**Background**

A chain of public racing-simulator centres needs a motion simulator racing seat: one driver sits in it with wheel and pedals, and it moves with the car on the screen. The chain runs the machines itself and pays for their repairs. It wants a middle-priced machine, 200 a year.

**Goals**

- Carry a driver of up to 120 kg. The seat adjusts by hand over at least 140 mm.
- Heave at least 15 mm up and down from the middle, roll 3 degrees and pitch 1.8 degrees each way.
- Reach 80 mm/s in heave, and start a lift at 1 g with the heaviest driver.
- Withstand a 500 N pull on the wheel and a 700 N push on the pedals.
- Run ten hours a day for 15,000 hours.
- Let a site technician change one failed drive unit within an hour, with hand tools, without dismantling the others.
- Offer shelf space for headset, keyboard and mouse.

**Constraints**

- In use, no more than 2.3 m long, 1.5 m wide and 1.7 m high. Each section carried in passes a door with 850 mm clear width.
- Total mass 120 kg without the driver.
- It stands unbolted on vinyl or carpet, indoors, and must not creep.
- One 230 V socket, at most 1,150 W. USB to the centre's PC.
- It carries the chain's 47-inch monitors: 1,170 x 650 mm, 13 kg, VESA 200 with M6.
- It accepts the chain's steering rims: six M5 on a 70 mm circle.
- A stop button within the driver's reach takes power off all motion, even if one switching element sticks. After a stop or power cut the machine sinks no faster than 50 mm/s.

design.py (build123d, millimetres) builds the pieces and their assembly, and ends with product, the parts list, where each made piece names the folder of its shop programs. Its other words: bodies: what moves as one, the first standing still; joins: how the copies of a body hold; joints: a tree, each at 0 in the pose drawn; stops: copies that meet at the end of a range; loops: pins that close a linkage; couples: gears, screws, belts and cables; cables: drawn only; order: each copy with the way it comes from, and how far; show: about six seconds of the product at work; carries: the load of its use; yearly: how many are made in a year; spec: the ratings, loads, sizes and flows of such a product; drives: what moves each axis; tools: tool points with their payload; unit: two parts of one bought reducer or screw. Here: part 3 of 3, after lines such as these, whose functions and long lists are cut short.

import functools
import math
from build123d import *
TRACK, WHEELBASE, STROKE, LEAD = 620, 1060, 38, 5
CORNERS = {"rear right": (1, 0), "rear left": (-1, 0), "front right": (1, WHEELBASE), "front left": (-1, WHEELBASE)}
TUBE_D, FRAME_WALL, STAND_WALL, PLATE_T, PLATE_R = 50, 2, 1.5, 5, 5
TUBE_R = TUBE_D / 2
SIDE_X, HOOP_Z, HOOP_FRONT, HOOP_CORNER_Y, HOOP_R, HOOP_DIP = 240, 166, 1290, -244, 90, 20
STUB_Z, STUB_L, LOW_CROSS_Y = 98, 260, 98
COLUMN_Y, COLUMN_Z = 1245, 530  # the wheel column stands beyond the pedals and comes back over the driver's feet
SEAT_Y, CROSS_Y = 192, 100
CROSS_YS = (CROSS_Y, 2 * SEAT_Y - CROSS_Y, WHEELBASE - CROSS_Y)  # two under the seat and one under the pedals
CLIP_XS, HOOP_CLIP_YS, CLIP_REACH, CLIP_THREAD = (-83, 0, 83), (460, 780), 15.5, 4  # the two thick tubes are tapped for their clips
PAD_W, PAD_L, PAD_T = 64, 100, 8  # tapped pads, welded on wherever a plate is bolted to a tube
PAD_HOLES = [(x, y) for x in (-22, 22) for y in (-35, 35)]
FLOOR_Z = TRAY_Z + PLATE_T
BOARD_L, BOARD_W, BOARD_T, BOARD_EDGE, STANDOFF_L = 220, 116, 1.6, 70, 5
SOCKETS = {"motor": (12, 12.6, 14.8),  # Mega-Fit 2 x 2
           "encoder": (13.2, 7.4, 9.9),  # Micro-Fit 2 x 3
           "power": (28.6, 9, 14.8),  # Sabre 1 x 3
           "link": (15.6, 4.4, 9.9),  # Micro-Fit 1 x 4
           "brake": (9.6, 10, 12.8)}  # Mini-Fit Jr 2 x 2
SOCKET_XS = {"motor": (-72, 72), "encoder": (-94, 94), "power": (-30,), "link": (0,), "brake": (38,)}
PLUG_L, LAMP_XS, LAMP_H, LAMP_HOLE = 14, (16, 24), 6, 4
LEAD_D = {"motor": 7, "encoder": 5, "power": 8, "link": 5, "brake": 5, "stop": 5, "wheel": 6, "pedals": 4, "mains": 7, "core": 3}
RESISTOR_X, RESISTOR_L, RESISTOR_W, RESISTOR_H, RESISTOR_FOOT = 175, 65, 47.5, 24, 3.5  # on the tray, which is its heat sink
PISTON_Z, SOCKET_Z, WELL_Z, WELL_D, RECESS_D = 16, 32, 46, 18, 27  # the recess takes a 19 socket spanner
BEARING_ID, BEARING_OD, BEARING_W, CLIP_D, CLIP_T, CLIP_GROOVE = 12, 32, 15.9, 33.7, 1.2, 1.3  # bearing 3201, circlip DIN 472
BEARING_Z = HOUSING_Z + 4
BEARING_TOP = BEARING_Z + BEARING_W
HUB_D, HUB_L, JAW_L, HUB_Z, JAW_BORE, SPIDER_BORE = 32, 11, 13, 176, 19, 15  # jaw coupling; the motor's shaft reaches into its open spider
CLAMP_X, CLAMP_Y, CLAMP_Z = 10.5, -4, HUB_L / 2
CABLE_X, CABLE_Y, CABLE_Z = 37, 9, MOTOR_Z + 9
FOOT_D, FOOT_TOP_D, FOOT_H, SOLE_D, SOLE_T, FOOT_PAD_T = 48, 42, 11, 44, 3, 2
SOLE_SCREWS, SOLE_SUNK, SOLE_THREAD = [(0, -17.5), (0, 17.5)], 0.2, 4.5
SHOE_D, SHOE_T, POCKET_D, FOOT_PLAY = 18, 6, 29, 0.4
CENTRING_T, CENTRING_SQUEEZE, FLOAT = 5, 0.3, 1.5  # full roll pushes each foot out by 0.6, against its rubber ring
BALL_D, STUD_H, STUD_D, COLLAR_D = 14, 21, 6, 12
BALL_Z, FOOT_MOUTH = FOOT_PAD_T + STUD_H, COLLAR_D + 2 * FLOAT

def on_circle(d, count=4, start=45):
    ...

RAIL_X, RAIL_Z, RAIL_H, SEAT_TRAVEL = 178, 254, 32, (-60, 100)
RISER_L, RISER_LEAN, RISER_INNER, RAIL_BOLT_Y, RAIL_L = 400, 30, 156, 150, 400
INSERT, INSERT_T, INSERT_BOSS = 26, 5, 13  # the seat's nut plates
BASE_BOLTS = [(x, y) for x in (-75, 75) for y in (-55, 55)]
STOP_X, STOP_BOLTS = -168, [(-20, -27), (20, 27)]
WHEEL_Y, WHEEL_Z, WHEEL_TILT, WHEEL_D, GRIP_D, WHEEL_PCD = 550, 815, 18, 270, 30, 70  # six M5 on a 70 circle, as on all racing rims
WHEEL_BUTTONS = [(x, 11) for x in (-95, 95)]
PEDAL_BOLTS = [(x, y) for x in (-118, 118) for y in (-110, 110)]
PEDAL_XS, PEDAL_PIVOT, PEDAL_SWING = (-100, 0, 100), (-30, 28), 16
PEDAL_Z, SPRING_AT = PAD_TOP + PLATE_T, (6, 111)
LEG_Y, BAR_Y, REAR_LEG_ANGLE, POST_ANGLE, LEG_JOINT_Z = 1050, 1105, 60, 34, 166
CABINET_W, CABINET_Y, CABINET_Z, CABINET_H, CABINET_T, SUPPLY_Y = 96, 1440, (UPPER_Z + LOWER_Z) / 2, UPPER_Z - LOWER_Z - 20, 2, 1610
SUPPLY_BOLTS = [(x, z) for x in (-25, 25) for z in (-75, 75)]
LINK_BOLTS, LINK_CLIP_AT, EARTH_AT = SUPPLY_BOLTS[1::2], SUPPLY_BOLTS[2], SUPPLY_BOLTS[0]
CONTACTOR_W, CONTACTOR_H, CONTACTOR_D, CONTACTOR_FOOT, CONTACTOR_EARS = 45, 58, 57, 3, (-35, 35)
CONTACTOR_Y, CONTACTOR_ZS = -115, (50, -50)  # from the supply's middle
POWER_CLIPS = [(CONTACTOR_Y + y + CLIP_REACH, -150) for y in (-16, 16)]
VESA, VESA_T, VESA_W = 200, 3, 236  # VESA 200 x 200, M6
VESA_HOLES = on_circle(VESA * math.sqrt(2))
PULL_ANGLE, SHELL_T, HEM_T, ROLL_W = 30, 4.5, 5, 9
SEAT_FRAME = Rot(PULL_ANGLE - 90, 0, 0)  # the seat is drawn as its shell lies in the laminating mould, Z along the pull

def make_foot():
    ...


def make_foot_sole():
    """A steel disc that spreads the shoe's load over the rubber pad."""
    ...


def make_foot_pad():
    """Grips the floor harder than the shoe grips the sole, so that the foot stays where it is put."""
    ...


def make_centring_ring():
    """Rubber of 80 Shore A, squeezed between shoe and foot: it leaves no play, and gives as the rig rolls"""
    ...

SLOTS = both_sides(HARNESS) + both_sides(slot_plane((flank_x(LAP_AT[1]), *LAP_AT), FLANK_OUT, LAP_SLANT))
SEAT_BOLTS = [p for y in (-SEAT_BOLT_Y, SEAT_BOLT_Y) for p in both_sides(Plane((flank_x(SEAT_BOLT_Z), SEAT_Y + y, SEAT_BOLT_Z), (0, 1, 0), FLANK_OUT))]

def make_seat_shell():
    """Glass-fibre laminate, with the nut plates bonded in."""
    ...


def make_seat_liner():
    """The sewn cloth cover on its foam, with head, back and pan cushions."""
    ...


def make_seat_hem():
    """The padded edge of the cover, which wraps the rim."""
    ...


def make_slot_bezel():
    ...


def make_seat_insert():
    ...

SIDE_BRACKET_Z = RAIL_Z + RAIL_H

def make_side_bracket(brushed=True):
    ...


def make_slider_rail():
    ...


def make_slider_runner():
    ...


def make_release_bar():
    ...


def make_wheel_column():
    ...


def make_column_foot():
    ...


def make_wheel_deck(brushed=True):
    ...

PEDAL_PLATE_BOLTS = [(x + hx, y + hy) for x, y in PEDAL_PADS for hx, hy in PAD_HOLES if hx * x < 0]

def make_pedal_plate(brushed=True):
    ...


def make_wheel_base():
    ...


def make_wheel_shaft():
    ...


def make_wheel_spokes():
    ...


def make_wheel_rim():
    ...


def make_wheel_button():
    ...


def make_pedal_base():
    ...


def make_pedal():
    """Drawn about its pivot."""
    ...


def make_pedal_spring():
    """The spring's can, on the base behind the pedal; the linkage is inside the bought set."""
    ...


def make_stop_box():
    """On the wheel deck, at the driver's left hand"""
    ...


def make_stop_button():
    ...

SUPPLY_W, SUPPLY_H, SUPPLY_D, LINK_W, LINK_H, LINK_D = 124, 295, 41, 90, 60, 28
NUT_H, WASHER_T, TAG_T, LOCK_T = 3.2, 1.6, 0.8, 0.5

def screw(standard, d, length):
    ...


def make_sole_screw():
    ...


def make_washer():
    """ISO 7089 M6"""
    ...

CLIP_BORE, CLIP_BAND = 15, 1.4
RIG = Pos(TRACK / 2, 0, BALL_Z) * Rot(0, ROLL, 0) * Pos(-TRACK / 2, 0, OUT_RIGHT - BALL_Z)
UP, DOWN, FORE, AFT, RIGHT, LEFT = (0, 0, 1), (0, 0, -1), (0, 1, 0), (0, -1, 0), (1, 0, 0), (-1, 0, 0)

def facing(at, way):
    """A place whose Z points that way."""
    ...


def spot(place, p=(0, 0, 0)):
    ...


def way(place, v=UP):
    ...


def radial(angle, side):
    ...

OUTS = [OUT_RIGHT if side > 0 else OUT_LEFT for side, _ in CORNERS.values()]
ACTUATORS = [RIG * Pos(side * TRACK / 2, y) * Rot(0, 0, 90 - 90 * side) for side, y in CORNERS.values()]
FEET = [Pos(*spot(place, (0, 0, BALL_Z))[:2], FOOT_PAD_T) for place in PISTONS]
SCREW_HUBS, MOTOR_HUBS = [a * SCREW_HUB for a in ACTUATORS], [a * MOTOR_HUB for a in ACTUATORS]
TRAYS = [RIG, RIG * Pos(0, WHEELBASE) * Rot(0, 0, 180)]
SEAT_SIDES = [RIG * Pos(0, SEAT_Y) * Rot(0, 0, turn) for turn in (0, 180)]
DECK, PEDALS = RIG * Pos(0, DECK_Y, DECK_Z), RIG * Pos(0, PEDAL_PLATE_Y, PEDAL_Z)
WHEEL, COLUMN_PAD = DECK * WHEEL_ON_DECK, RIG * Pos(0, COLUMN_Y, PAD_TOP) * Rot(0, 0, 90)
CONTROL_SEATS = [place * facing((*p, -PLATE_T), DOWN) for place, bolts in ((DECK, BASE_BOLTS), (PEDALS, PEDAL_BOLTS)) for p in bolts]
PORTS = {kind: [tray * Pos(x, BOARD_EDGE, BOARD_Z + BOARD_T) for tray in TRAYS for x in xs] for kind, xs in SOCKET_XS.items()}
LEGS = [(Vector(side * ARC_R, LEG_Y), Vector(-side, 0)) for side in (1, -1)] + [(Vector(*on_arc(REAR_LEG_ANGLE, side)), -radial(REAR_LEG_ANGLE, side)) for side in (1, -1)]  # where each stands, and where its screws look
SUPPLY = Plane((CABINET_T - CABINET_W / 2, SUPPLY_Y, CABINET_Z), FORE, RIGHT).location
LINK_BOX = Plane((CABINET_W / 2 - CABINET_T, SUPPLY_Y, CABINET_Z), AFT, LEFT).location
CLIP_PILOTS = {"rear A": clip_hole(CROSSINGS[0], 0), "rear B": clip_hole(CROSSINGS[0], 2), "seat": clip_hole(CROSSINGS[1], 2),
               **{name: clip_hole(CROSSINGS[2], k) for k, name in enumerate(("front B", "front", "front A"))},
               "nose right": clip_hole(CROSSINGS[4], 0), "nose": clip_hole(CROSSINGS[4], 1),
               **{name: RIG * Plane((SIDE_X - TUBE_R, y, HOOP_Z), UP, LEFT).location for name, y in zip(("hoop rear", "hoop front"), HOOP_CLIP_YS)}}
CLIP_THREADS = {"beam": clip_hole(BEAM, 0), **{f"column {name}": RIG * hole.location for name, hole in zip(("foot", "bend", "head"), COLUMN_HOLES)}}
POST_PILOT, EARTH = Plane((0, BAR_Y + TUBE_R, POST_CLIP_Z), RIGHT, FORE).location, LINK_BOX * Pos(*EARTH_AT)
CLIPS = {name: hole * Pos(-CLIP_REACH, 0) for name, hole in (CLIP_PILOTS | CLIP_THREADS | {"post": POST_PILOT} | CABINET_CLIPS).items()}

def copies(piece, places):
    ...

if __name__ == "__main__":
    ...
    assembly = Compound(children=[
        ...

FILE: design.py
        *copies(make_centring_ring(), [foot * Pos(0, 0, SOLE_T) for foot in FEET]),  # Centring ring
        *copies(make_foot(), FEET),  # Foot
        *copies(make_foot_sole(), FEET),  # Foot sole
        *copies(make_sole_screw(), [foot * facing((*p, SOLE_SUNK), DOWN) for foot in FEET for p in SOLE_SCREWS]),  # Sole screw
        *copies(make_foot_pad(), [foot * Pos(0, 0, -FOOT_PAD_T) for foot in FEET]),  # Foot pad

        *copies(make_slider_rail(), [side * Pos(RAIL_X, 0, RAIL_Z) for side in SEAT_SIDES]),  # Slider rail
        *copies(make_slider_runner(), [side * Pos(RAIL_X, 0, RAIL_Z) for side in SEAT_SIDES]),  # Slider runner
        SEAT_SIDES[0] * Pos(0, 0, RAIL_Z) * make_release_bar(),  # Release bar-1
        *copies(screw("ISO7380", 8, 14), [side * facing((RAIL_X, y, z), look) for z, look in ((RAIL_Z - PLATE_T, DOWN), (SIDE_BRACKET_Z + PLATE_T, UP)) for side in SEAT_SIDES for y in (-RAIL_BOLT_Y, RAIL_BOLT_Y)]),  # Rail screw
        *copies(make_side_bracket(), SEAT_SIDES),  # Side bracket
        RIG * SEAT_FRAME * make_seat_shell(),  # Seat shell-1
        RIG * SEAT_FRAME * make_seat_liner(),  # Seat liner-1
        RIG * SEAT_FRAME * make_seat_hem(),  # Seat hem-1
        *copies(make_slot_bezel(), [RIG * slot.location for slot in SLOTS]),  # Slot bezel
        *copies(make_seat_insert(), [RIG * bolt.offset(-SHELL_T - INSERT_T - 0.12).location for bolt in SEAT_BOLTS]),  # Seat insert
        *copies(screw("ISO7380", 8, 14), [RIG * bolt.offset(PLATE_T).location for bolt in SEAT_BOLTS]),  # Seat screw

        COLUMN_PAD * make_column_foot(),  # Column foot-1
        RIG * make_wheel_column(),  # Wheel column-1
        DECK * make_wheel_deck(),  # Wheel deck-1
        PEDALS * make_pedal_plate(),  # Pedal plate-1
        *copies(screw("ISO7380", 8, 16), [COLUMN_PAD * Pos(*p, PAD_T) for p in PAD_HOLES]),  # Column screw
        *copies(screw("ISO7380", 8, 14), [PEDALS * Pos(*p) for p in PEDAL_PLATE_BOLTS]),  # Pad screw
        DECK * make_wheel_base(),  # Wheel base-1
        WHEEL * make_wheel_shaft(),  # Wheel shaft-1
        WHEEL * make_wheel_spokes(),  # Wheel spokes-1
        WHEEL * make_wheel_rim(),  # Wheel rim-1
        *copies(make_wheel_button(), [WHEEL * Pos(*p) for p in WHEEL_BUTTONS]),  # Wheel button
        *copies(screw("ISO7380", 5, 12), [WHEEL * Pos(*p) for p in on_circle(WHEEL_PCD, 6, 30)]),  # Wheel screw
        PEDALS * make_pedal_base(),  # Pedal base-1
        *copies(make_pedal(), [PEDALS * Pos(x, *PEDAL_PIVOT) for x in PEDAL_XS]),  # Pedal
        *copies(make_pedal_spring(), [PEDALS * Pos(x, *SPRING_AT) for x in PEDAL_XS]),  # Pedal spring
        *copies(make_washer(), CONTROL_SEATS),  # Control washer
        *copies(screw("ISO7380", 6, 16), [seat * Pos(0, 0, WASHER_T) for seat in CONTROL_SEATS]),  # Control screw
        DECK * Pos(STOP_X, 0) * make_stop_box(),  # Stop box-1
        DECK * Pos(STOP_X, 0) * make_stop_button(),  # Stop button-1
        *copies(screw("ISO7380", 4, 14), [DECK * facing((STOP_X + x, y, -PLATE_T), DOWN) for x, y in STOP_BOLTS]),  # Stop screw
    ])


# ================================================================ Product
BLACK, STEEL, ALLOY, ACETAL = "black paint", "mild steel S235", "aluminium 6061-T6", "acetal (POM)"
FOUR = (1, 2, 3, 4)


def made(material, finish, *names):
    return {name: {"folder": name.lower().replace(" ", "_"), "material": material, "finish": finish} for name in names}


def unit(name, material, finish, grams, *threads):
    return {"bought": name, "material": material, "finish": finish, "grams": grams} | ({"threads": list(threads)} if threads else {})


def thread(d, pitch, x, y, z0, z1, male=False):
    return {"male": male, "d": d, "pitch": pitch, "from": [x, y, z0], "to": [x, y, z1]}


def all_of(name, count, first=1):
    return [f"{name}-{k}" for k in range(first, first + count)]


def of(k, *names):
    return [f"{name}-{k}" for name in names]


def put(names, come_from=None, travel=60, place=RIG):
    step = {"put": [names] if isinstance(names, str) else names}
    return step | ({"from": way(place, come_from), "travel": travel} if come_from else {})


def group(name, *steps):
    return {"group": name, "steps": list(steps)}


def joint(name, kind, on, moves, place, axis, at=(0, 0, 0), **more):
    return {"name": name, "type": kind, "on": on, "moves": moves, "at": spot(place, at), "axis": way(place, axis), **more}


MOTOR = "brushless servo motor with encoder, 60 flange, 48 V 400 W, 1.3 N m, 3.8 N m peak, keyed shaft 14 x 30"
BALL_SCREW, BEARING = "ball screw and nut 16 x 5, 13.5 kN", "double-row angular contact ball bearing 3201 2RS, 12 x 32 x 15.9"
COUPLING, BALL_JOINT = "jaw coupling 32 x 35, 12 N m, open spider, clamping hubs with keyways, bores 10 and 14", "axial ball joint, 14 ball, M10 and M6, hexagon socket in the stud"
SLIDER, WHEEL_BASE = "double-locking seat slider, 160 travel", "force-feedback wheel base, 900 degrees, 48 V 100 W"
RIM, PEDAL_SET = "racing steering wheel 270 with two thumb buttons, six holes on 70", "three-pedal set with return springs and sensors"
STOP, DISPLAY = "latching emergency stop button in a box with a tapped base, 2 NC, 48 V 3 A", "LCD monitor 47 inch, 230 V 150 W, VESA 200"
SEAT = "side-mount racing bucket seat for 150 kg, glass-fibre laminate with a sewn cover, four M8 nut plates"
CONNECTORS = {"Motor": "Mega-Fit 2 x 2, 23 A", "Encoder": "Micro-Fit 2 x 3", "Power": "Sabre 1 x 3, 18 A", "Link": "Micro-Fit 1 x 4", "Brake": "Mini-Fit Jr 2 x 2, 9 A"}
PLUG = "tube end plug or cap, plug for tube dia. 50 x 1-2.5"
HUB_THREAD = {"male": False, "d": 3, "pitch": 0.5, "from": [CLAMP_X, 0.5, CLAMP_Z], "to": [CLAMP_X, 10, CLAMP_Z]}
# Every screw on the moving rig, and the ball joint, is set with medium threadlocker.
SCREWS = {"Leg screw": "ISO7380 M5x12", "Shelf screw": "TAPPING 4.8x25", "Monitor screw": "ISO7380 M6x12", "Cabinet screw": "ISO7380 M4x8", "Cabinet bolt": "ISO7380 M4x10", "Cabinet nut": "ISO4032 M4",
          "Tray screw": "ISO7380 M6x14", "Casing screw": "ISO7380 M5x16", "Resistor screw": "ISO7380 M4x8", "Board screw": "ISO7380 M3x6", "Case screw": "ISO7380 M4x6", "Clip screw": "TAPPING 4.8x13", "Clip bolt": "ISO7380 M4x8", "Panel screw": "TAPPING 4.8x25", "Motor screw": "ISO4762 M5x35",
          "Bracket screw": "ISO7380 M5x14", "Nut screw": "ISO4762 M5x20", "Sole screw": "ISO10642 M3x6", "Rail screw": "ISO7380 M8x14", "Seat screw": "ISO7380 M8x14", "Column screw": "ISO7380 M8x16",
          "Pad screw": "ISO7380 M8x14", "Wheel screw": "ISO7380 M5x12", "Control screw": "ISO7380 M6x16", "Control washer": "ISO7089 M6", "Stop screw": "ISO7380 M4x14", "Hub screw": "ISO4762 M3x10", "Standoff": "STANDOFF M3x5"}
PIECES = {
    **made(STEEL, BLACK, "Upper arc", "Lower arc", "Front leg", "Rear leg", "Stand post", "Stand bar", "Monitor post", "Monitor plate", "Cabinet side", "Foot tube"),
    **made(STEEL, BLACK, "Main hoop", "Cross tube", "Column beam", "Stub tube", "Spacer", "Weld pad", "Pad saddle", "Seat riser", "Riser gusset", "Actuator tray", "Bracket cheek", "Bracket web", "Bracket lug", "Side bracket"),
    **made(STEEL, BLACK, "Column foot", "Wheel column", "Wheel deck", "Pedal plate"),
    **made("steel DC01", BLACK, "Module case"), **made("stainless steel 304", "stainless steel", "Foot sole"), **made("brass C360", "brass", "Foot shoe"),
    **made("MDF", BLACK, "Top shelf", "Side shelf", "Floor panel"), **made("FR4", "green plastic", "Drive board"),
    **made("aluminium 6063-T6", "aluminium", "Casing", "Bearing housing"), **made(ALLOY, "aluminium", "Piston", "Foot", "Leg connector"),
    **made(ACETAL, "white plastic", "Guide sleeve", "Guide ring", "Guide key"),
    **made("rubber NBR", "black rubber", "Bumper", "Top bumper", "Centring ring"), **made("rubber EPDM", "black rubber", "Foot pad"),
    "Seat shell": unit(SEAT, "GRP laminate", "#a9abae paint", 5200), "Seat liner": unit(SEAT, "foam", "black fabric", 1200), "Seat hem": unit(SEAT, "foam", "black fabric", 200),
    "Slot bezel": unit(SEAT, "rubber EPDM", "black rubber", 8), "Seat insert": unit(SEAT, "steel", "zinc steel", 27, thread(8, 1.25, 0, 0, INSERT_T + SHELL_T, 0)),
    **{name: {"bought": size} for name, size in SCREWS.items()},
    **{name: {"bought": SCREWS[name], "finish": "zinc steel"} for name in ("Bracket screw", "Tray screw", "Casing screw", "Motor screw", "Seat screw", "Leg screw", "Wheel screw", "Cabinet bolt", "Cabinet nut")},
    "Motor": unit(MOTOR, "aluminium", "aluminium", 1200), "Motor shaft": unit(MOTOR, "steel", "steel", 120),
    "Ball screw": unit(BALL_SCREW, "steel", "steel", 180, thread(BEARING_ID, 1, 0, 0, HUB_Z - 1, BEARING_TOP - 1, True)), "Ball nut": unit(BALL_SCREW, "steel", "steel", 230),
    "Bearing outer ring": unit(BEARING, "steel", "steel", 38), "Bearing inner ring": unit(BEARING, "steel", "steel", 20),
    "Circlip": unit("bore circlip DIN 472 32 x 1.2, groove 33.7 x 1.3", "spring steel", "blackened steel", 2) | {"flexible": True},
    "Lock nut": unit("shaft lock nut KM1, M12 x 1, self-locking", "steel", "steel", 7, thread(12, 1, 0, 0, 0, 4)),
    "Screw hub": unit(COUPLING, "aluminium", "aluminium", 22, HUB_THREAD), "Motor hub": unit(COUPLING, "aluminium", "aluminium", 20, HUB_THREAD), "Spider": unit(COUPLING, "TPU", "red plastic", 5),
    "Screw key": unit("parallel key DIN6885 A 3 x 3 x 8, steel C45", "steel C45", "steel", 0.5), "Motor key": unit("parallel key DIN6885 A 5 x 5 x 10, steel C45", "steel C45", "steel", 1.8),
    "Wiper": unit("rod wiper 35 x 43 x 4/7, snap-in, polyurethane", "TPU", "black rubber", 2),
    "Ball joint socket": unit(BALL_JOINT, "steel", "zinc steel", 32, thread(10, 1.5, 0, 0, SOCKET_Z + 14, SOCKET_Z, True)),
    "Ball joint stud": unit(BALL_JOINT, "steel", "zinc steel", 17, thread(STUD_D, 1, 0, 0, SOLE_T, SOLE_T + SHOE_T, True)),
    "Slider rail": unit(SLIDER, "steel", BLACK, 750, *[thread(8, 1.25, 0, y, 0, 10) for y in (-RAIL_BOLT_Y, RAIL_BOLT_Y)]),
    "Slider runner": unit(SLIDER, "steel", BLACK, 650, *[thread(8, 1.25, 0, y, RAIL_H, RAIL_H - 10) for y in (-RAIL_BOLT_Y, RAIL_BOLT_Y)]),
    "Release bar": unit(SLIDER, "steel", BLACK, 160),
    "Wheel base": unit(WHEEL_BASE, "ABS", "black plastic", 3200, *[thread(6, 1, x, y, 0, 12) for x, y in BASE_BOLTS]),
    "Wheel shaft": unit(WHEEL_BASE, "aluminium", BLACK, 600, *[thread(5, 0.8, x, y, -4, -15) for x, y in on_circle(WHEEL_PCD, 6, 30)]),
    "Wheel spokes": unit(RIM, "aluminium", BLACK, 250), "Wheel rim": unit(RIM, "TPU", "black rubber", 550), "Wheel button": unit(RIM, "ABS", "#8c1c1c plastic", 2),
    "Pedal base": unit(PEDAL_SET, "ABS", "black plastic", 2400, *[thread(6, 1, x, y, 0, 11) for x, y in PEDAL_BOLTS]),
    "Pedal": unit(PEDAL_SET, "steel", "steel", 300), "Pedal spring": unit(PEDAL_SET, "steel", "#c0281e plastic", 90),
    "Stop box": unit(STOP, "PC", "yellow plastic", 130, *[thread(4, 0.7, x, y, 0, 11) for x, y in STOP_BOLTS]), "Stop button": unit(STOP, "PC", "red plastic", 25),
    "Monitor": unit(DISPLAY, "ABS", "black plastic", 9000, *[thread(6, 1, x, y, 0, 12) for x, y in VESA_HOLES]), "Screen": unit(DISPLAY, "glass", "#10151c plastic", 4000),
    "Power supply": unit("enclosed power supply 230 V to 48 V 2000 W, with fan, fuse, switch, IEC C14 inlet, mains outlet, and fused outputs of 16 A, 16 A and 4 A", "aluminium", BLACK, 2000, *[thread(4, 0.7, x, z, 0, 7) for x, z in SUPPLY_BOLTS]),
    "Link box": unit("USB to RS-485 link box, isolated, 48 V 2 W, two ports, one input and one output, with fused feeds for wheel and pedals", "aluminium", BLACK, 120, *[thread(4, 0.7, x, z, 0, 7) for x, z in LINK_BOLTS]),
    "Frame plug": unit(PLUG, "LDPE", "black plastic", 12), "Stand plug": unit(PLUG, "LDPE", "black plastic", 12),
    "Contactor": unit("three-pole contactor with mirror contact, flange mounted, DC-1 20 A at 60 V, coil 48 V 3 W with suppressor", "PA6", "grey plastic", 220),
    "Brake resistor": unit("aluminium-housed brake resistor 10 ohm 100 W, with 90 C thermal switch and lead", "aluminium", BLACK, 130),
    **{f"{name} socket": unit(f"right-angle board header, {family}", "PA6", "black plastic", 4) for name, family in CONNECTORS.items()},
    **{f"{name} plug": unit(f"latching cable plug, {family}", "PA6", "black plastic", 4) for name, family in CONNECTORS.items()},
    "Earth tag": unit("crimp ring terminal M4, bare, 1.5-2.5 mm2", "copper, tinned", "tin", 0.7), "Lock washer": unit("toothed lock washer DIN 6797 A 4.3", "spring steel", "zinc steel", 0.1),
    "Cable clip": unit("nylon P-clip 15 mm, 12 wide, M5, black", "PA6", "black plastic", 2),
}

STAND_WELDS = [("Upper arc-1", "Stand bar-1"), ("Stand bar-1", "Monitor post-1"), ("Monitor post-1", "Monitor plate-1"), all_of("Cabinet side", 2), *[(arc, part) for arc in ("Upper arc-1", "Lower arc-1") for part in [*all_of("Cabinet side", 2), *all_of("Stand post", 2), *all_of("Front leg", 2)]], *[("Lower arc-1", leg) for leg in all_of("Rear leg", 2)]]
FRAME_WELDS = [*[("Main hoop-1", part) for part in ["Column beam-1", *all_of("Cross tube", 3), *all_of("Spacer", 8), *all_of("Weld pad", 4), *all_of("Seat riser", 2), *all_of("Bracket cheek", 8)]],
               *[(f"Stub tube-{k}", part) for k in FOUR for part in [*all_of("Spacer", 2, 2 * k - 1), *all_of("Bracket cheek", 2, 2 * k - 1), f"Cross tube-{(k + 7) // 2}"]], ("Column beam-1", "Weld pad-5"),
               *[(saddle, part) for saddle in all_of("Pad saddle", 2) for part in ("Column beam-1", "Weld pad-5")],
               *[(f"Riser gusset-{k}", part) for k, tube in zip(FOUR, (1, 2, 2, 1)) for part in (f"Seat riser-{(k + 1) // 2}", f"Cross tube-{tube}")],
               *[(f"Bracket cheek-{k}", part) for k in range(1, 9) for part in (f"Bracket lug-{k}", f"Bracket web-{(k + 1) // 2}")], ("Column foot-1", "Wheel column-1"), ("Wheel column-1", "Wheel deck-1")]
BOARD_SOCKETS = {k: [copy for kind, xs in SOCKET_XS.items() for copy in all_of(f"{kind.capitalize()} socket", len(xs), (k - 1) * len(xs) + 1)] for k in (1, 2)}
BOARD_PLUGS = {k: [copy.replace("socket", "plug") for copy in sockets] for k, sockets in BOARD_SOCKETS.items()}
SOLDERED = [(copy, f"Drive board-{k}") for k, sockets in BOARD_SOCKETS.items() for copy in sockets]

PRESSED = [*[of(k, "Stand plug", "Foot tube") for k in FOUR], *[(plug, "Upper arc-1") for plug in all_of("Stand plug", 2, 5)], ("Stand plug-7", "Monitor post-1"),
           *[(f"Frame plug-{k + 1}", f"Stub tube-{k % 4 + 1}") for k in range(8)], *[(plug, "Main hoop-1") for plug in all_of("Frame plug", 2, 9)],
           *[(f"Standoff-{k + 1}", f"Module case-{k // 6 + 1}") for k in range(12)]]  # the standoffs are clinched
SNAPPED = [of(k, *pair) for k in FOUR for pair in (("Guide sleeve", "Casing"), ("Wiper", "Casing"), ("Guide ring", "Piston"))] + [pair for k in (1, 2) for pair in zip(BOARD_PLUGS[k], BOARD_SOCKETS[k])]
GLUED = [of(k, *pair) for k in FOUR for pair in (("Bumper", "Casing"), ("Top bumper", "Ball nut"), ("Foot pad", "Foot sole"))]
CLAMPED = [of(k, *pair) for k in FOUR for pair in (("Screw hub", "Ball screw"), ("Motor hub", "Motor shaft"))]

SEAT_PARTS = ["Seat shell-1", "Seat liner-1", "Seat hem-1", *all_of("Slot bezel", 4), *all_of("Seat insert", 4)]
BODIES = {
    "floor": ["Upper arc-1", *all_of("Foot", 4), *all_of("Foot sole", 4), *all_of("Sole screw", 8), *all_of("Foot pad", 4)],  # the stand and the four feet stand loose and apart on the floor
    "frame": ["Main hoop-1", "Column beam-1", "Column foot-1", "Wheel column-1", "Wheel deck-1", "Pedal plate-1", "Wheel base-1", "Pedal base-1", "Stop box-1", *[copy for k in (1, 2) for copy in BOARD_SOCKETS[k] + BOARD_PLUGS[k]], *[copy for name, count in {
        "Cross tube": 5, "Stub tube": 4, "Spacer": 8, "Weld pad": 5, "Pad saddle": 2, "Seat riser": 2, "Riser gusset": 4, "Frame plug": 10, "Actuator tray": 2, "Bracket cheek": 8, "Bracket web": 4, "Bracket lug": 8, "Tray screw": 16,
        "Brake resistor": 2, "Resistor screw": 8, "Module case": 2, "Standoff": 12, "Drive board": 2, "Board screw": 12, "Case screw": 8, "Cable clip": 14, "Clip screw": 10, "Clip bolt": 4, "Casing": 4, "Guide sleeve": 4, "Wiper": 4,
        "Bumper": 4, "Bearing housing": 4, "Bearing outer ring": 4, "Circlip": 4, "Motor": 4, "Motor screw": 16, "Bracket screw": 16, "Casing screw": 16, "Slider rail": 2, "Rail screw": 4, "Column screw": 4, "Pad screw": 8,
        "Pedal spring": 3, "Control washer": 8, "Control screw": 8, "Stop screw": 2, "Floor panel": 1, "Panel screw": 4}.items() for copy in all_of(name, count)]],
    "seat": [*SEAT_PARTS, "Release bar-1", *all_of("Slider runner", 2), *all_of("Side bracket", 2), *all_of("Rail screw", 4, 5), *all_of("Seat screw", 4)],
    "wheel": ["Wheel shaft-1", "Wheel spokes-1", "Wheel rim-1", *all_of("Wheel button", 2), *all_of("Wheel screw", 6)],
    "clutch pedal": ["Pedal-1"], "brake pedal": ["Pedal-2"], "throttle pedal": ["Pedal-3"], "stop button": ["Stop button-1"],
}
JOINTS, STOPS, LOOPS = [], [], []
for k, name, foot, actuator, out in zip(FOUR, CORNERS, FEET, ACTUATORS, OUTS):
    BODIES |= {
        f"{name} ring": of(k, "Centring ring"), f"{name} shoe": of(k, "Foot shoe", "Ball joint stud"),
        f"{name} piston": of(k, "Piston", "Guide ring", "Guide key", "Ball nut", "Top bumper", "Ball joint socket") + all_of("Nut screw", 4, 4 * k - 3),
        f"{name} rotor": of(k, "Ball screw", "Bearing inner ring", "Lock nut", "Screw key", "Screw hub", "Spider", "Motor hub", "Motor key", "Motor shaft") + [f"Hub screw-{k}", f"Hub screw-{k + 4}"],
    }
    # The shoe squeezes the rubber ring in any level direction
    JOINTS += [joint(f"{name} float x", "slide", "floor", f"{name} ring", foot, RIGHT, (0, 0, SOLE_T), range=[-FLOAT, FLOAT], holds_by=of(k, "Centring ring", "Foot")),
               joint(f"{name} float y", "slide", f"{name} ring", f"{name} shoe", foot, FORE, (0, 0, SOLE_T), range=[-FLOAT, FLOAT], holds_by=of(k, "Foot shoe", "Centring ring"))]
    STOPS += [{"joint": f"{name} float {axis}", "at": end, "between": of(k, "Ball joint stud", "Foot")} for axis in "xy" for end in (-FLOAT, FLOAT)]
    if k == 1:  # all four corners are alike; the tree runs through the first, and the others close loops
        JOINTS += [joint(f"{name} ball", "ball", f"{name} shoe", f"{name} piston", foot, UP, (0, 0, BALL_Z), range=[-7, 7]),
                   joint(name, "slide", f"{name} piston", "frame", actuator, UP, (0, 0, FLOOR_Z), range=[-out, STROKE - out])]
    else:
        JOINTS += [joint(name, "slide", "frame", f"{name} piston", actuator, DOWN, (0, 0, FLOOR_Z), range=[-out, STROKE - out])]
        LOOPS += [{"between": [f"{name} shoe", f"{name} piston"], "type": "ball", "at": spot(foot, (0, 0, BALL_Z)), "axis": UP}]
    JOINTS += [joint(f"{name} screw", "hinge", "frame", f"{name} rotor", actuator, UP, (0, 0, BEARING_Z))]
    STOPS += [{"joint": name, "at": -out, "between": of(k, "Top bumper", "Bearing housing")}, {"joint": name, "at": STROKE - out, "between": of(k, "Piston", "Bumper")}]
JOINTS += [
    joint("seat reach", "slide", "frame", "seat", SEAT_SIDES[0], FORE, (RAIL_X, 0, RAIL_Z + 12), range=SEAT_TRAVEL, holds_by=["Slider runner-1", "Slider rail-1"]),
    # The driver turns the wheel; its base's own motor only resists and centres it, and it is free without power
    joint("steering", "hinge", "frame", "wheel", WHEEL, UP, (0, 0, -110), range=[-450, 450], holds_by=["Wheel shaft-1", "Wheel base-1"]),
    *[joint(name, "hinge", "frame", f"{name} pedal", PEDALS, LEFT, (x, *PEDAL_PIVOT), range=[0, PEDAL_SWING], holds_by=[f"Pedal-{k}", "Pedal base-1"]) for k, name, x in zip(FOUR, ("clutch", "brake", "throttle"), PEDAL_XS)],
    joint("stop", "slide", "frame", "stop button", DECK, DOWN, (STOP_X, 0, 60), range=[0, 5], holds_by=["Stop button-1", "Stop box-1"]),
]


def actuator_steps(k):
    """One actuator on the bench: the cartridge goes into the casing from the motor's end, and the foot is built up on the stud last."""
    a = ACTUATORS[k - 1]
    one = lambda name, *how: put(f"{name}-{k}", *how, place=a)
    return [
        group(f"housing {k}", one("Bearing housing"), put(of(k, "Bearing outer ring", "Bearing inner ring"), DOWN), one("Circlip", DOWN)),
        group(f"cartridge {k}", one("Piston"), put(of(k, "Ball joint socket", "Ball joint stud"), DOWN), one("Guide ring", DOWN, 130), put(of(k, "Ball screw", "Ball nut"), UP, 140),
              put(all_of("Nut screw", 4, 4 * k - 3), UP, 120), one("Top bumper", UP, 120), put(f"@housing {k}", UP, 80), one("Lock nut", UP, 80),
              one("Screw key") | {"path": [way(a, (-4, 0, 0)), way(a, (0, 0, 60))]}, one("Screw hub", UP, 80), one("Hub screw", AFT, 40), one("Spider", UP)),
        group(f"motor {k}", put(of(k, "Motor", "Motor shaft")), put(f"Motor key-{k}", LEFT, 40, MOTOR_HUBS[k - 1]), one("Motor hub", DOWN), put(f"Hub screw-{k + 4}", AFT, 40, MOTOR_HUBS[k - 1])),
        group(f"actuator {k}", one("Casing"), one("Guide sleeve", UP, 180), one("Wiper", DOWN), one("Bumper", UP, 160), put(f"@cartridge {k}", UP, 260), one("Guide key", AFT, 30),
              put(f"@motor {k}", UP), put(all_of("Motor screw", 4, 4 * k - 3), UP, 130),
              *[level(copy, DOWN) for copy in of(k, "Foot", "Foot shoe", "Centring ring", "Foot sole")], level(all_of("Sole screw", 2, 2 * k - 1), DOWN), level(f"Foot pad-{k}", DOWN)),
    ]


def tray_steps(k):
    """A tray with its brake resistor, on heat-sink paste; then its drive module."""
    return [group(f"tray {k}", put(f"Actuator tray-{k}"), put(f"Brake resistor-{k}", UP), put(all_of("Resistor screw", 4, 4 * k - 3), UP)),
            group(f"board {k}", put(f"Drive board-{k}"), put(BOARD_SOCKETS[k], UP)),
            group(f"module {k}", put(f"Module case-{k}"), put(all_of("Standoff", 6, 6 * k - 5), DOWN, 20), put(f"@board {k}", UP), put(all_of("Board screw", 6, 6 * k - 5), UP))]


def level(names, come_from=None, travel=60):
    return put(names, come_from, travel, Pos())


ORDER = [  # the weldments are powder coated before anything else goes on them; each lead is laid before its clips are shut
    *[group(f"bracket {k}", put(f"Bracket web-{k}"), put(all_of("Bracket cheek", 2, 2 * k - 1), UP, 80), put(all_of("Bracket lug", 2, 2 * k - 1), DOWN)) for k in FOUR],
    *[group(f"riser {k}", put(f"Seat riser-{k}"), put(all_of("Riser gusset", 2, 2 * k - 1), DOWN)) for k in (1, 2)],
    group("frame weldment", put("Main hoop-1"), *[put(tube, FORE, HOOP_FRONT + TUBE_D - y) for y, tube in sorted([*zip(CROSS_YS, all_of("Cross tube", 3)), (COLUMN_Y, "Column beam-1")])],
          put(all_of("Spacer", 8), DOWN), put(all_of("Stub tube", 4), DOWN), put("Cross tube-4", AFT, 200), put("Cross tube-5", FORE, 200),
          *[put(f"@bracket {k}", RIGHT, place=a) for k, a in zip(FOUR, ACTUATORS)], put(all_of("Weld pad", 5), UP), put(all_of("Pad saddle", 2), UP), put("@riser 1", UP), put("@riser 2", UP)),
    group("column", put("Column foot-1"), put("Wheel column-1", UP), put("Wheel deck-1", UP)),
    group("stand weldment", level("Lower arc-1"), level(all_of("Stand post", 2), UP), level("Upper arc-1", UP), level("Stand bar-1", AFT, 200), level(all_of("Front leg", 2), DOWN, 420), level(all_of("Rear leg", 2), DOWN),
          level("Monitor post-1", UP), level("Monitor plate-1", AFT), level("Cabinet side-1", AFT), level("Cabinet side-2", AFT)),
    *[step for k in (1, 2) for step in tray_steps(k)], *[step for k in FOUR for step in actuator_steps(k)],
    group("steering", put("@column"), put(["Wheel base-1", "Wheel shaft-1"], UP), put(all_of("Control washer", 4), DOWN), put(all_of("Control screw", 4), DOWN), put(["Wheel spokes-1", "Wheel rim-1", *all_of("Wheel button", 2)], UP, 40, WHEEL), put(all_of("Wheel screw", 6), UP, 30, WHEEL),
          put(["Stop box-1", "Stop button-1"], UP), put(all_of("Stop screw", 2), DOWN)),
    group("pedals", put("Pedal plate-1"), put(["Pedal base-1", *all_of("Pedal", 3), *all_of("Pedal spring", 3)], UP), put(all_of("Control washer", 4, 5), DOWN), put(all_of("Control screw", 4, 5), DOWN)),
    put("@frame weldment"),
    put(all_of("Frame plug", 4), AFT), put(all_of("Frame plug", 6, 5), FORE),
    *[put(all_of(name, count, first), side, 40) for count, first, side in ((6, 1, DOWN), (2, 7, UP), (2, 9, LEFT)) for name in ("Cable clip", "Clip screw")], put("Cable clip-11", UP), put("Clip bolt-1", UP),
    put("Floor panel-1", UP), put(all_of("Panel screw", 4), UP),
    put(all_of("Slider rail", 2) + all_of("Slider runner", 2) + ["Release bar-1"], UP), put(all_of("Rail screw", 4), DOWN, 220),
    put("@tray 1", DOWN, 200), put("@tray 2", DOWN, 200), put(all_of("Tray screw", 16), UP),
    *[put(f"@actuator {k}", UP, 280) for k in FOUR], put(all_of("Casing screw", 16), DOWN), *[put(all_of("Bracket screw", 4, 4 * k - 3), AFT, 25, a) for k, a in zip(FOUR, ACTUATORS)],
    put("@module 1", DOWN), put("@module 2", DOWN), put(all_of("Case screw", 8), DOWN), *[put(BOARD_PLUGS[k], FORE, 30, tray) for k, tray in zip(FOUR, TRAYS)],
    put(all_of("Side bracket", 2), UP), put(all_of("Rail screw", 4, 5), UP),
    put(SEAT_PARTS, UP, 200), *[put(f"Seat screw-{k}", UP, 40, RIG * bolt.location) for k, bolt in zip(FOUR, SEAT_BOLTS)],
    put("@pedals", UP), put(all_of("Pad screw", 8), UP), put("@steering", UP), put(all_of("Column screw", 4), UP), put(all_of("Cable clip", 3, 12), LEFT), put(all_of("Clip bolt", 3, 2), LEFT),
    group("stand", level("@stand weldment"), level(all_of("Leg connector", 4), DOWN), level(all_of("Foot tube", 4), DOWN), *[level([f"Leg screw-{k}", f"Leg screw-{k + 4}"], tuple(look), 30) for k, (_, look) in zip(FOUR, LEGS)],
          level(all_of("Stand plug", 4), DOWN), level(all_of("Stand plug", 2, 5), AFT), level("Stand plug-7", UP), level("Top shelf-1", FORE, 200),
          *[level(f"Side shelf-{k}", tuple(-radial(POST_ANGLE, side)), 150) for k, side in ((1, 1), (2, -1))], level(all_of("Shelf screw", 10), UP),
          level("Cable clip-15", FORE), level("Clip screw-11", FORE), level(all_of("Cabinet bolt", 2) + all_of("Cabinet bolt", 4, 5), LEFT), level(all_of("Cabinet bolt", 2, 3), RIGHT),
          level(all_of("Cable clip", 2, 16) + all_of("Contactor", 2), RIGHT, 20), level(all_of("Cabinet nut", 2) + all_of("Cabinet nut", 4, 6), RIGHT, 20),
          *[level(part, LEFT, 20) for part in ("Cable clip-18", "Cabinet nut-3", "Cabinet nut-4", "Earth tag-1", "Lock washer-1", "Cabinet nut-5")],
          level(["Power supply-1", "Link box-1"], FORE, 260), level(all_of("Cabinet screw", 4), LEFT), level(all_of("Cabinet screw", 2, 5), RIGHT), level(["Monitor-1", "Screen-1"], AFT), level(all_of("Monitor screw", 4), FORE)),
    level("@stand", FORE, 600),
]


def lead(d, *corners, finish="black rubber"):
    """A cable along straight runs between corners, each a body and a point, with the corners rounded."""
    points = [Vector(p) for _, p in corners]
    runs = [b - a for a, b in zip(points, points[1:])]
    through = [(corners[0][0], points[0], runs[0])]
    for (body, _), p, a, b in zip(corners[1:], points[1:], runs, runs[1:]):
        reach = min(3.6 * d * max(math.tan(math.radians(a.get_angle(b) / 2)), 0.6), 0.49 * a.length, 0.49 * b.length)
        through += [(body, p - a.normalized() * reach, a), (body, p + b.normalized() * reach, b)]
    through += [(corners[-1][0], points[-1], runs[-1])]
    return {"d": d, "finish": finish, "through": [[body, list(p), list(run.normalized())] for body, p, run in through]}


def on_frame(place, *points):
    return [("frame", spot(place, p)) for p in points]


def on_floor(*points, place=Pos()):
    return [("floor", spot(place, p)) for p in points]


def from_plug(kind, k, reach):
    """Straight out of a drive module's plug."""
    z = SOCKETS[kind][1] / 2
    return on_frame(PORTS[kind][k], (0, PLUG_L, z), (0, reach, z))


def in_clip(name, kind, clock, *ys):
    """Points on a lead's line through a clip; it lies against the clip's band at that angle."""
    x, z, _ = Vector((CLIP_BORE - LEAD_D[kind]) / 2 - 0.2, 0).rotate(Axis.Z, clock)
    return [("frame" if name in CLIP_PILOTS | CLIP_THREADS else "floor", spot(CLIPS[name], (x, y, CLIP_BORE / 2 + CLIP_BAND + z))) for y in ys]


def up_through(name, kind, clock, x, top):
    """Down to the floor, where the lead lies in a slack loop, and up through a clip in the cabinet."""
    (_, under), = upper = in_clip(name, kind, clock, top)
    return on_floor((x, SLACK_Y, LEAD_D[kind] / 2), (*under[:2], LEAD_D[kind] / 2)) + upper


def to_contactor(name, kind, clock, x):
    return up_through(name, kind, clock, x, CONTACTOR_ZS[1] - CONTACTOR_H / 2 - POWER_CLIPS[0][1])


def to_supply(name, z):
    """A core that leaves its power lead's sheath above the clip, and passes the contactors by."""
    _, (_, (_, y, _)) = sheath = in_clip(name, "power", 180, 6, z - POWER_CLIPS[0][1])
    return sheath + on_floor((y - SUPPLY_Y, z, TERMINAL_OUT), (-SUPPLY_W / 2, z, TERMINAL_OUT), place=SUPPLY)


def to_link_box(kind, clock, x, port):
    return up_through("link", kind, clock, x, 35) + on_floor((port, LINK_LOW - 35, LINK_D / 2), (port, LINK_LOW, LINK_D / 2), place=LINK_BOX)


def to_motor(kind, k, clip):
    """Up round the tray's edge, back through a clip, out between the frame's two tubes and up inside the bracket."""
    side, outer = (-1, 1)[k % 2], 1 if kind == "encoder" else -1
    return from_plug(kind, k, LOOP_Y - BOARD_EDGE) + in_clip(clip, kind, 90 + 90 * side * outer * (1, -1)[k // 2], *[(y - CROSS_Y) * (1, -1)[k // 2] for y in (LOOP_Y, outer * CABLE_Y)]) \
        + on_frame(TRAYS[k // 2], *[(side * RISE_X, outer * CABLE_Y, z) for z in (RUN_Z, CABLE_Z)])


def from_front(kind, clock):
    return from_plug(kind, 1, LOOP_Y - BOARD_EDGE) + in_clip("front", kind, 180 - clock, CROSS_Y - LOOP_Y) + in_clip("nose", kind, clock, 140)


def from_rear(kind, clock, x):
    """Along the hoop's right side, out of the driver's way, and under the front motors' leads."""
    return [*from_plug(kind, 0, 60), *in_clip("seat", kind, clock, -45, 45), *in_clip("hoop rear", kind, clock, -45), *in_clip("hoop front", kind, clock, 45),
            *on_frame(RIG, (x + 70, 915, 112), (x, 1070, 112)), *in_clip("nose right", kind, 180 - clock, -36, 140)]


def down_column(kind, clock, x, z, *ys):
    return on_frame(DECK, *[(x, y, z) for y in ys]) + in_clip("column head", kind, clock, 70) + in_clip("column foot", kind, clock, 218, -50)


RUN_Z, RISE_X, LOOP_Y, SLACK_Y = (STUB_Z + HOOP_Z) / 2, TRACK / 2 - CABLE_X, 150, 1400
LINK_LOW = LINK_BOLTS[0][1] - LINK_H / 2
TERMINAL_OUT, TERMINAL_ZS = 32, {"front power": (-104, -96), "rear power": (-120, -112)}  # the supply's minus and earth terminals for each board
CABLES = [
    *[lead(LEAD_D[kind], *to_motor(kind, k, clip)) for k, clip in enumerate(("rear A", "rear B", "front A", "front B")) for kind in ("motor", "encoder")],
    *[lead(LEAD_D["brake"], *from_plug("brake", k, 55), *on_frame(tray, (x, BOARD_EDGE + 55, 110), (x, 45, 110), (x, 0, z), (RESISTOR_X - RESISTOR_L / 2, 0, z)))
      for k, tray in enumerate(TRAYS) for x in SOCKET_XS["brake"] for z in [FLOOR_Z + RESISTOR_H / 2]],
    lead(LEAD_D["power"], *from_front("power", 0), *to_contactor("front power", "power", 180, -40)),
    lead(LEAD_D["power"], *from_rear("power", 0, 79), *to_contactor("rear power", "power", 180, 0)),
    *[lead(LEAD_D["core"], *to_supply(name, z), finish=finish) for name, zs in TERMINAL_ZS.items() for z, finish in zip(zs, ("black plastic", "green plastic"))],
    lead(LEAD_D["link"], *from_front("link", 180), *to_link_box("link", 90, 20, 20)),
    lead(LEAD_D["link"], *from_rear("link", 180, 88), *to_link_box("link", 270, 110, 10)),
    lead(LEAD_D["wheel"], *down_column("wheel", 270, -40, 30, 95, 145), *to_link_box("wheel", 180, 10, 0)),
    lead(LEAD_D["stop"], *down_column("stop", 90, STOP_X, 14, 50, 145), *to_contactor("front power", "stop", 45, -15)),
    lead(LEAD_D["pedals"], *on_frame(PEDALS, (CLIP_XS[2], 135, 14), (CLIP_XS[2], 160, 14)), *in_clip("beam", "pedals", 90, -20, 70), *to_link_box("pedals", 0, 60, 30)),
    lead(7, *on_floor((-SUPPLY_W / 2, 130, 25), (CONTACTOR_Y, 130, 25), (CONTACTOR_Y, CONTACTOR_ZS[0] + CONTACTOR_H / 2, 25), place=SUPPLY)),
    lead(7, *on_floor((CONTACTOR_Y, CONTACTOR_ZS[0] - CONTACTOR_H / 2, 25), (CONTACTOR_Y, CONTACTOR_ZS[1] + CONTACTOR_H / 2, 25), place=SUPPLY)),
    lead(5, *on_floor(*[(y, CONTACTOR_ZS[1], z) for y, z in ((CONTACTOR_Y + CONTACTOR_W / 2, 50), (-55, 50), (18, 72))], (18, LINK_LOW, 72), place=SUPPLY)),
    lead(5, *on_floor((30, 5, SUPPLY_D), place=SUPPLY), *on_floor((-30, 5, LINK_D / 2), (-30, LINK_LOW, LINK_D / 2), place=LINK_BOX)),
    lead(LEAD_D["mains"], *on_floor((-40, SUPPLY_H / 2, SUPPLY_D / 2), (-40, 196, SUPPLY_D / 2), place=SUPPLY), *in_clip("post", "mains", 0, 81, -45), *on_floor((-60, BAR_Y + 34, 960), (-60, BAR_Y - TUBE_R - VESA_T, 960))),
    lead(3, *on_floor((-EARTH_AT[0], -30, SUPPLY_D), place=SUPPLY), *on_floor((0, -30 - EARTH_AT[1], NUT_H + 2), (0, 11.8, NUT_H + 2), place=EARTH), finish="green plastic"),
]


def posed(heave, roll=0, pitch=0, **controls):
    """All four pistons about mid-stroke, so that the feet stay in one plane."""
    outs = {name: STROKE / 2 + heave - roll * side + pitch * (1 if y else -1) - out for (name, (side, y)), out in zip(CORNERS.items(), OUTS)}
    return outs | {"steering": 0, "throttle": 0, "brake": 0} | controls


product = {
    "name": "Four-actuator motion racing cockpit with monitor stand",
    "yearly": 200,
    "pieces": PIECES,
    "bodies": BODIES,
    "joins": [[*pair, kind] for kind, pairs in (("weld", STAND_WELDS + FRAME_WELDS), ("press", PRESSED), ("snap", SNAPPED), ("glue", GLUED), ("clamp", CLAMPED), ("solder", SOLDERED)) for pair in pairs],  # all welds are MIG
    "joints": JOINTS,
    "stops": STOPS,
    "loops": LOOPS,
    "couples": [{"follows": f"{name} screw", "drive": name, "ratio": 360 / LEAD, "between": of(k, "Ball screw", "Ball nut"), "unit": True} for k, name in zip(FOUR, CORNERS)],
    # 1.3 and 3.8 N m on a 5 mm lead at 90%, 1200 rpm. Four drives give three motions, so the controller always moves them together.
    "drives": [{"joint": name, "by": of(k, "Motor", "Motor shaft"), "rated": 1400, "peak": 4200, "speed": 100} for k, name in zip(FOUR, CORNERS)],
    "tools": [{"on": "Seat shell-1", "at": spot(RIG, (0, SEAT_Y + 80, 560)), "payload_kg": 120}],
    "carries": [{"on": ["Seat shell-1"], "newtons": 1200}],
    # Mains: 230 V, 5 A at full load, at the supply's fused and switched inlet; its outlet feeds the monitor (0.7 A).
    # 48 V: each drive board has its own slow 16 A fuse at the supply and its own lead, 3 x 2.5 mm2 (plus, minus, earth): 8.1 A with the four drives at their common cap of 780 W, 16 A if one board takes it all.
    # Its plus core ends on the lower contactor; its minus and earth cores go straight to the supply's terminals.
    # Behind the 4 A fuse, 2 x 0.75 mm2: the link box, the contactors' coils and the wheel base (2 A).
    # Stop: the feeds of both boards and of the wheel base each pass one pole of both contactors, in series. Each coil hangs on its own contact of the stop button (4 x 0.5 mm2).
    # The link box reads the mirror contacts and switches the coils' return: after a stop they pull in only at a start command, and only if both had dropped.
    # Each board charges through 47 ohms, which a 30 A relay then bridges. It has 12 V for gates and relays, 5 V for the encoders and 3.3 V for its controller.
    # Ports A and B of each board drive one motor each (10 A, 30 A peak, 200 W at 1200 rpm; 4 x 1.5 mm2, shielded) and read its encoder (5 V, 0.1 A; 6 x 0.14 mm2).
    # Each chopper feeds a 10 ohm 100 W resistor on its tray (290 W at 54 V, 50 W mean in full heave) and reads its thermal switch, which makes the cues gentler (4 x 0.75 mm2).
    # The link box joins the PC's USB to each board (RS-485, with the stop line), to the wheel base and to the pedals (5 V, 0.1 A). The mains cord and the PC's leads are the user's.
    # The motors have no holding brakes. At a stop, a power cut or a stalled controller, a watchdog shuts the gates and relays short the windings: the loaded rig settles at about 20 mm/s.
    "cables": CABLES,
    "order": ORDER,
    "show": [{"move": move, "seconds": seconds} for move, seconds in (
        (posed(0), 0.7), (posed(0, pitch=17, throttle=PEDAL_SWING), 0.9), (posed(0, pitch=-17, brake=PEDAL_SWING), 0.9), (posed(0, roll=-18, steering=-110), 0.9),
        (posed(17), 0.6), (posed(-17), 0.5), (posed(10), 0.4), (posed(0, roll=18, steering=110, throttle=8), 0.9))],
    "spec": {"grams": 120000, "volts": 230, "watts": 1150,
             "loads": [{"on": "Wheel base-1", "newtons": 500, "way": way(RIG, AFT), "at": spot(WHEEL, (0, 0, -90))}, {"on": "Pedal base-1", "newtons": 700, "way": way(RIG, FORE)}]},
}
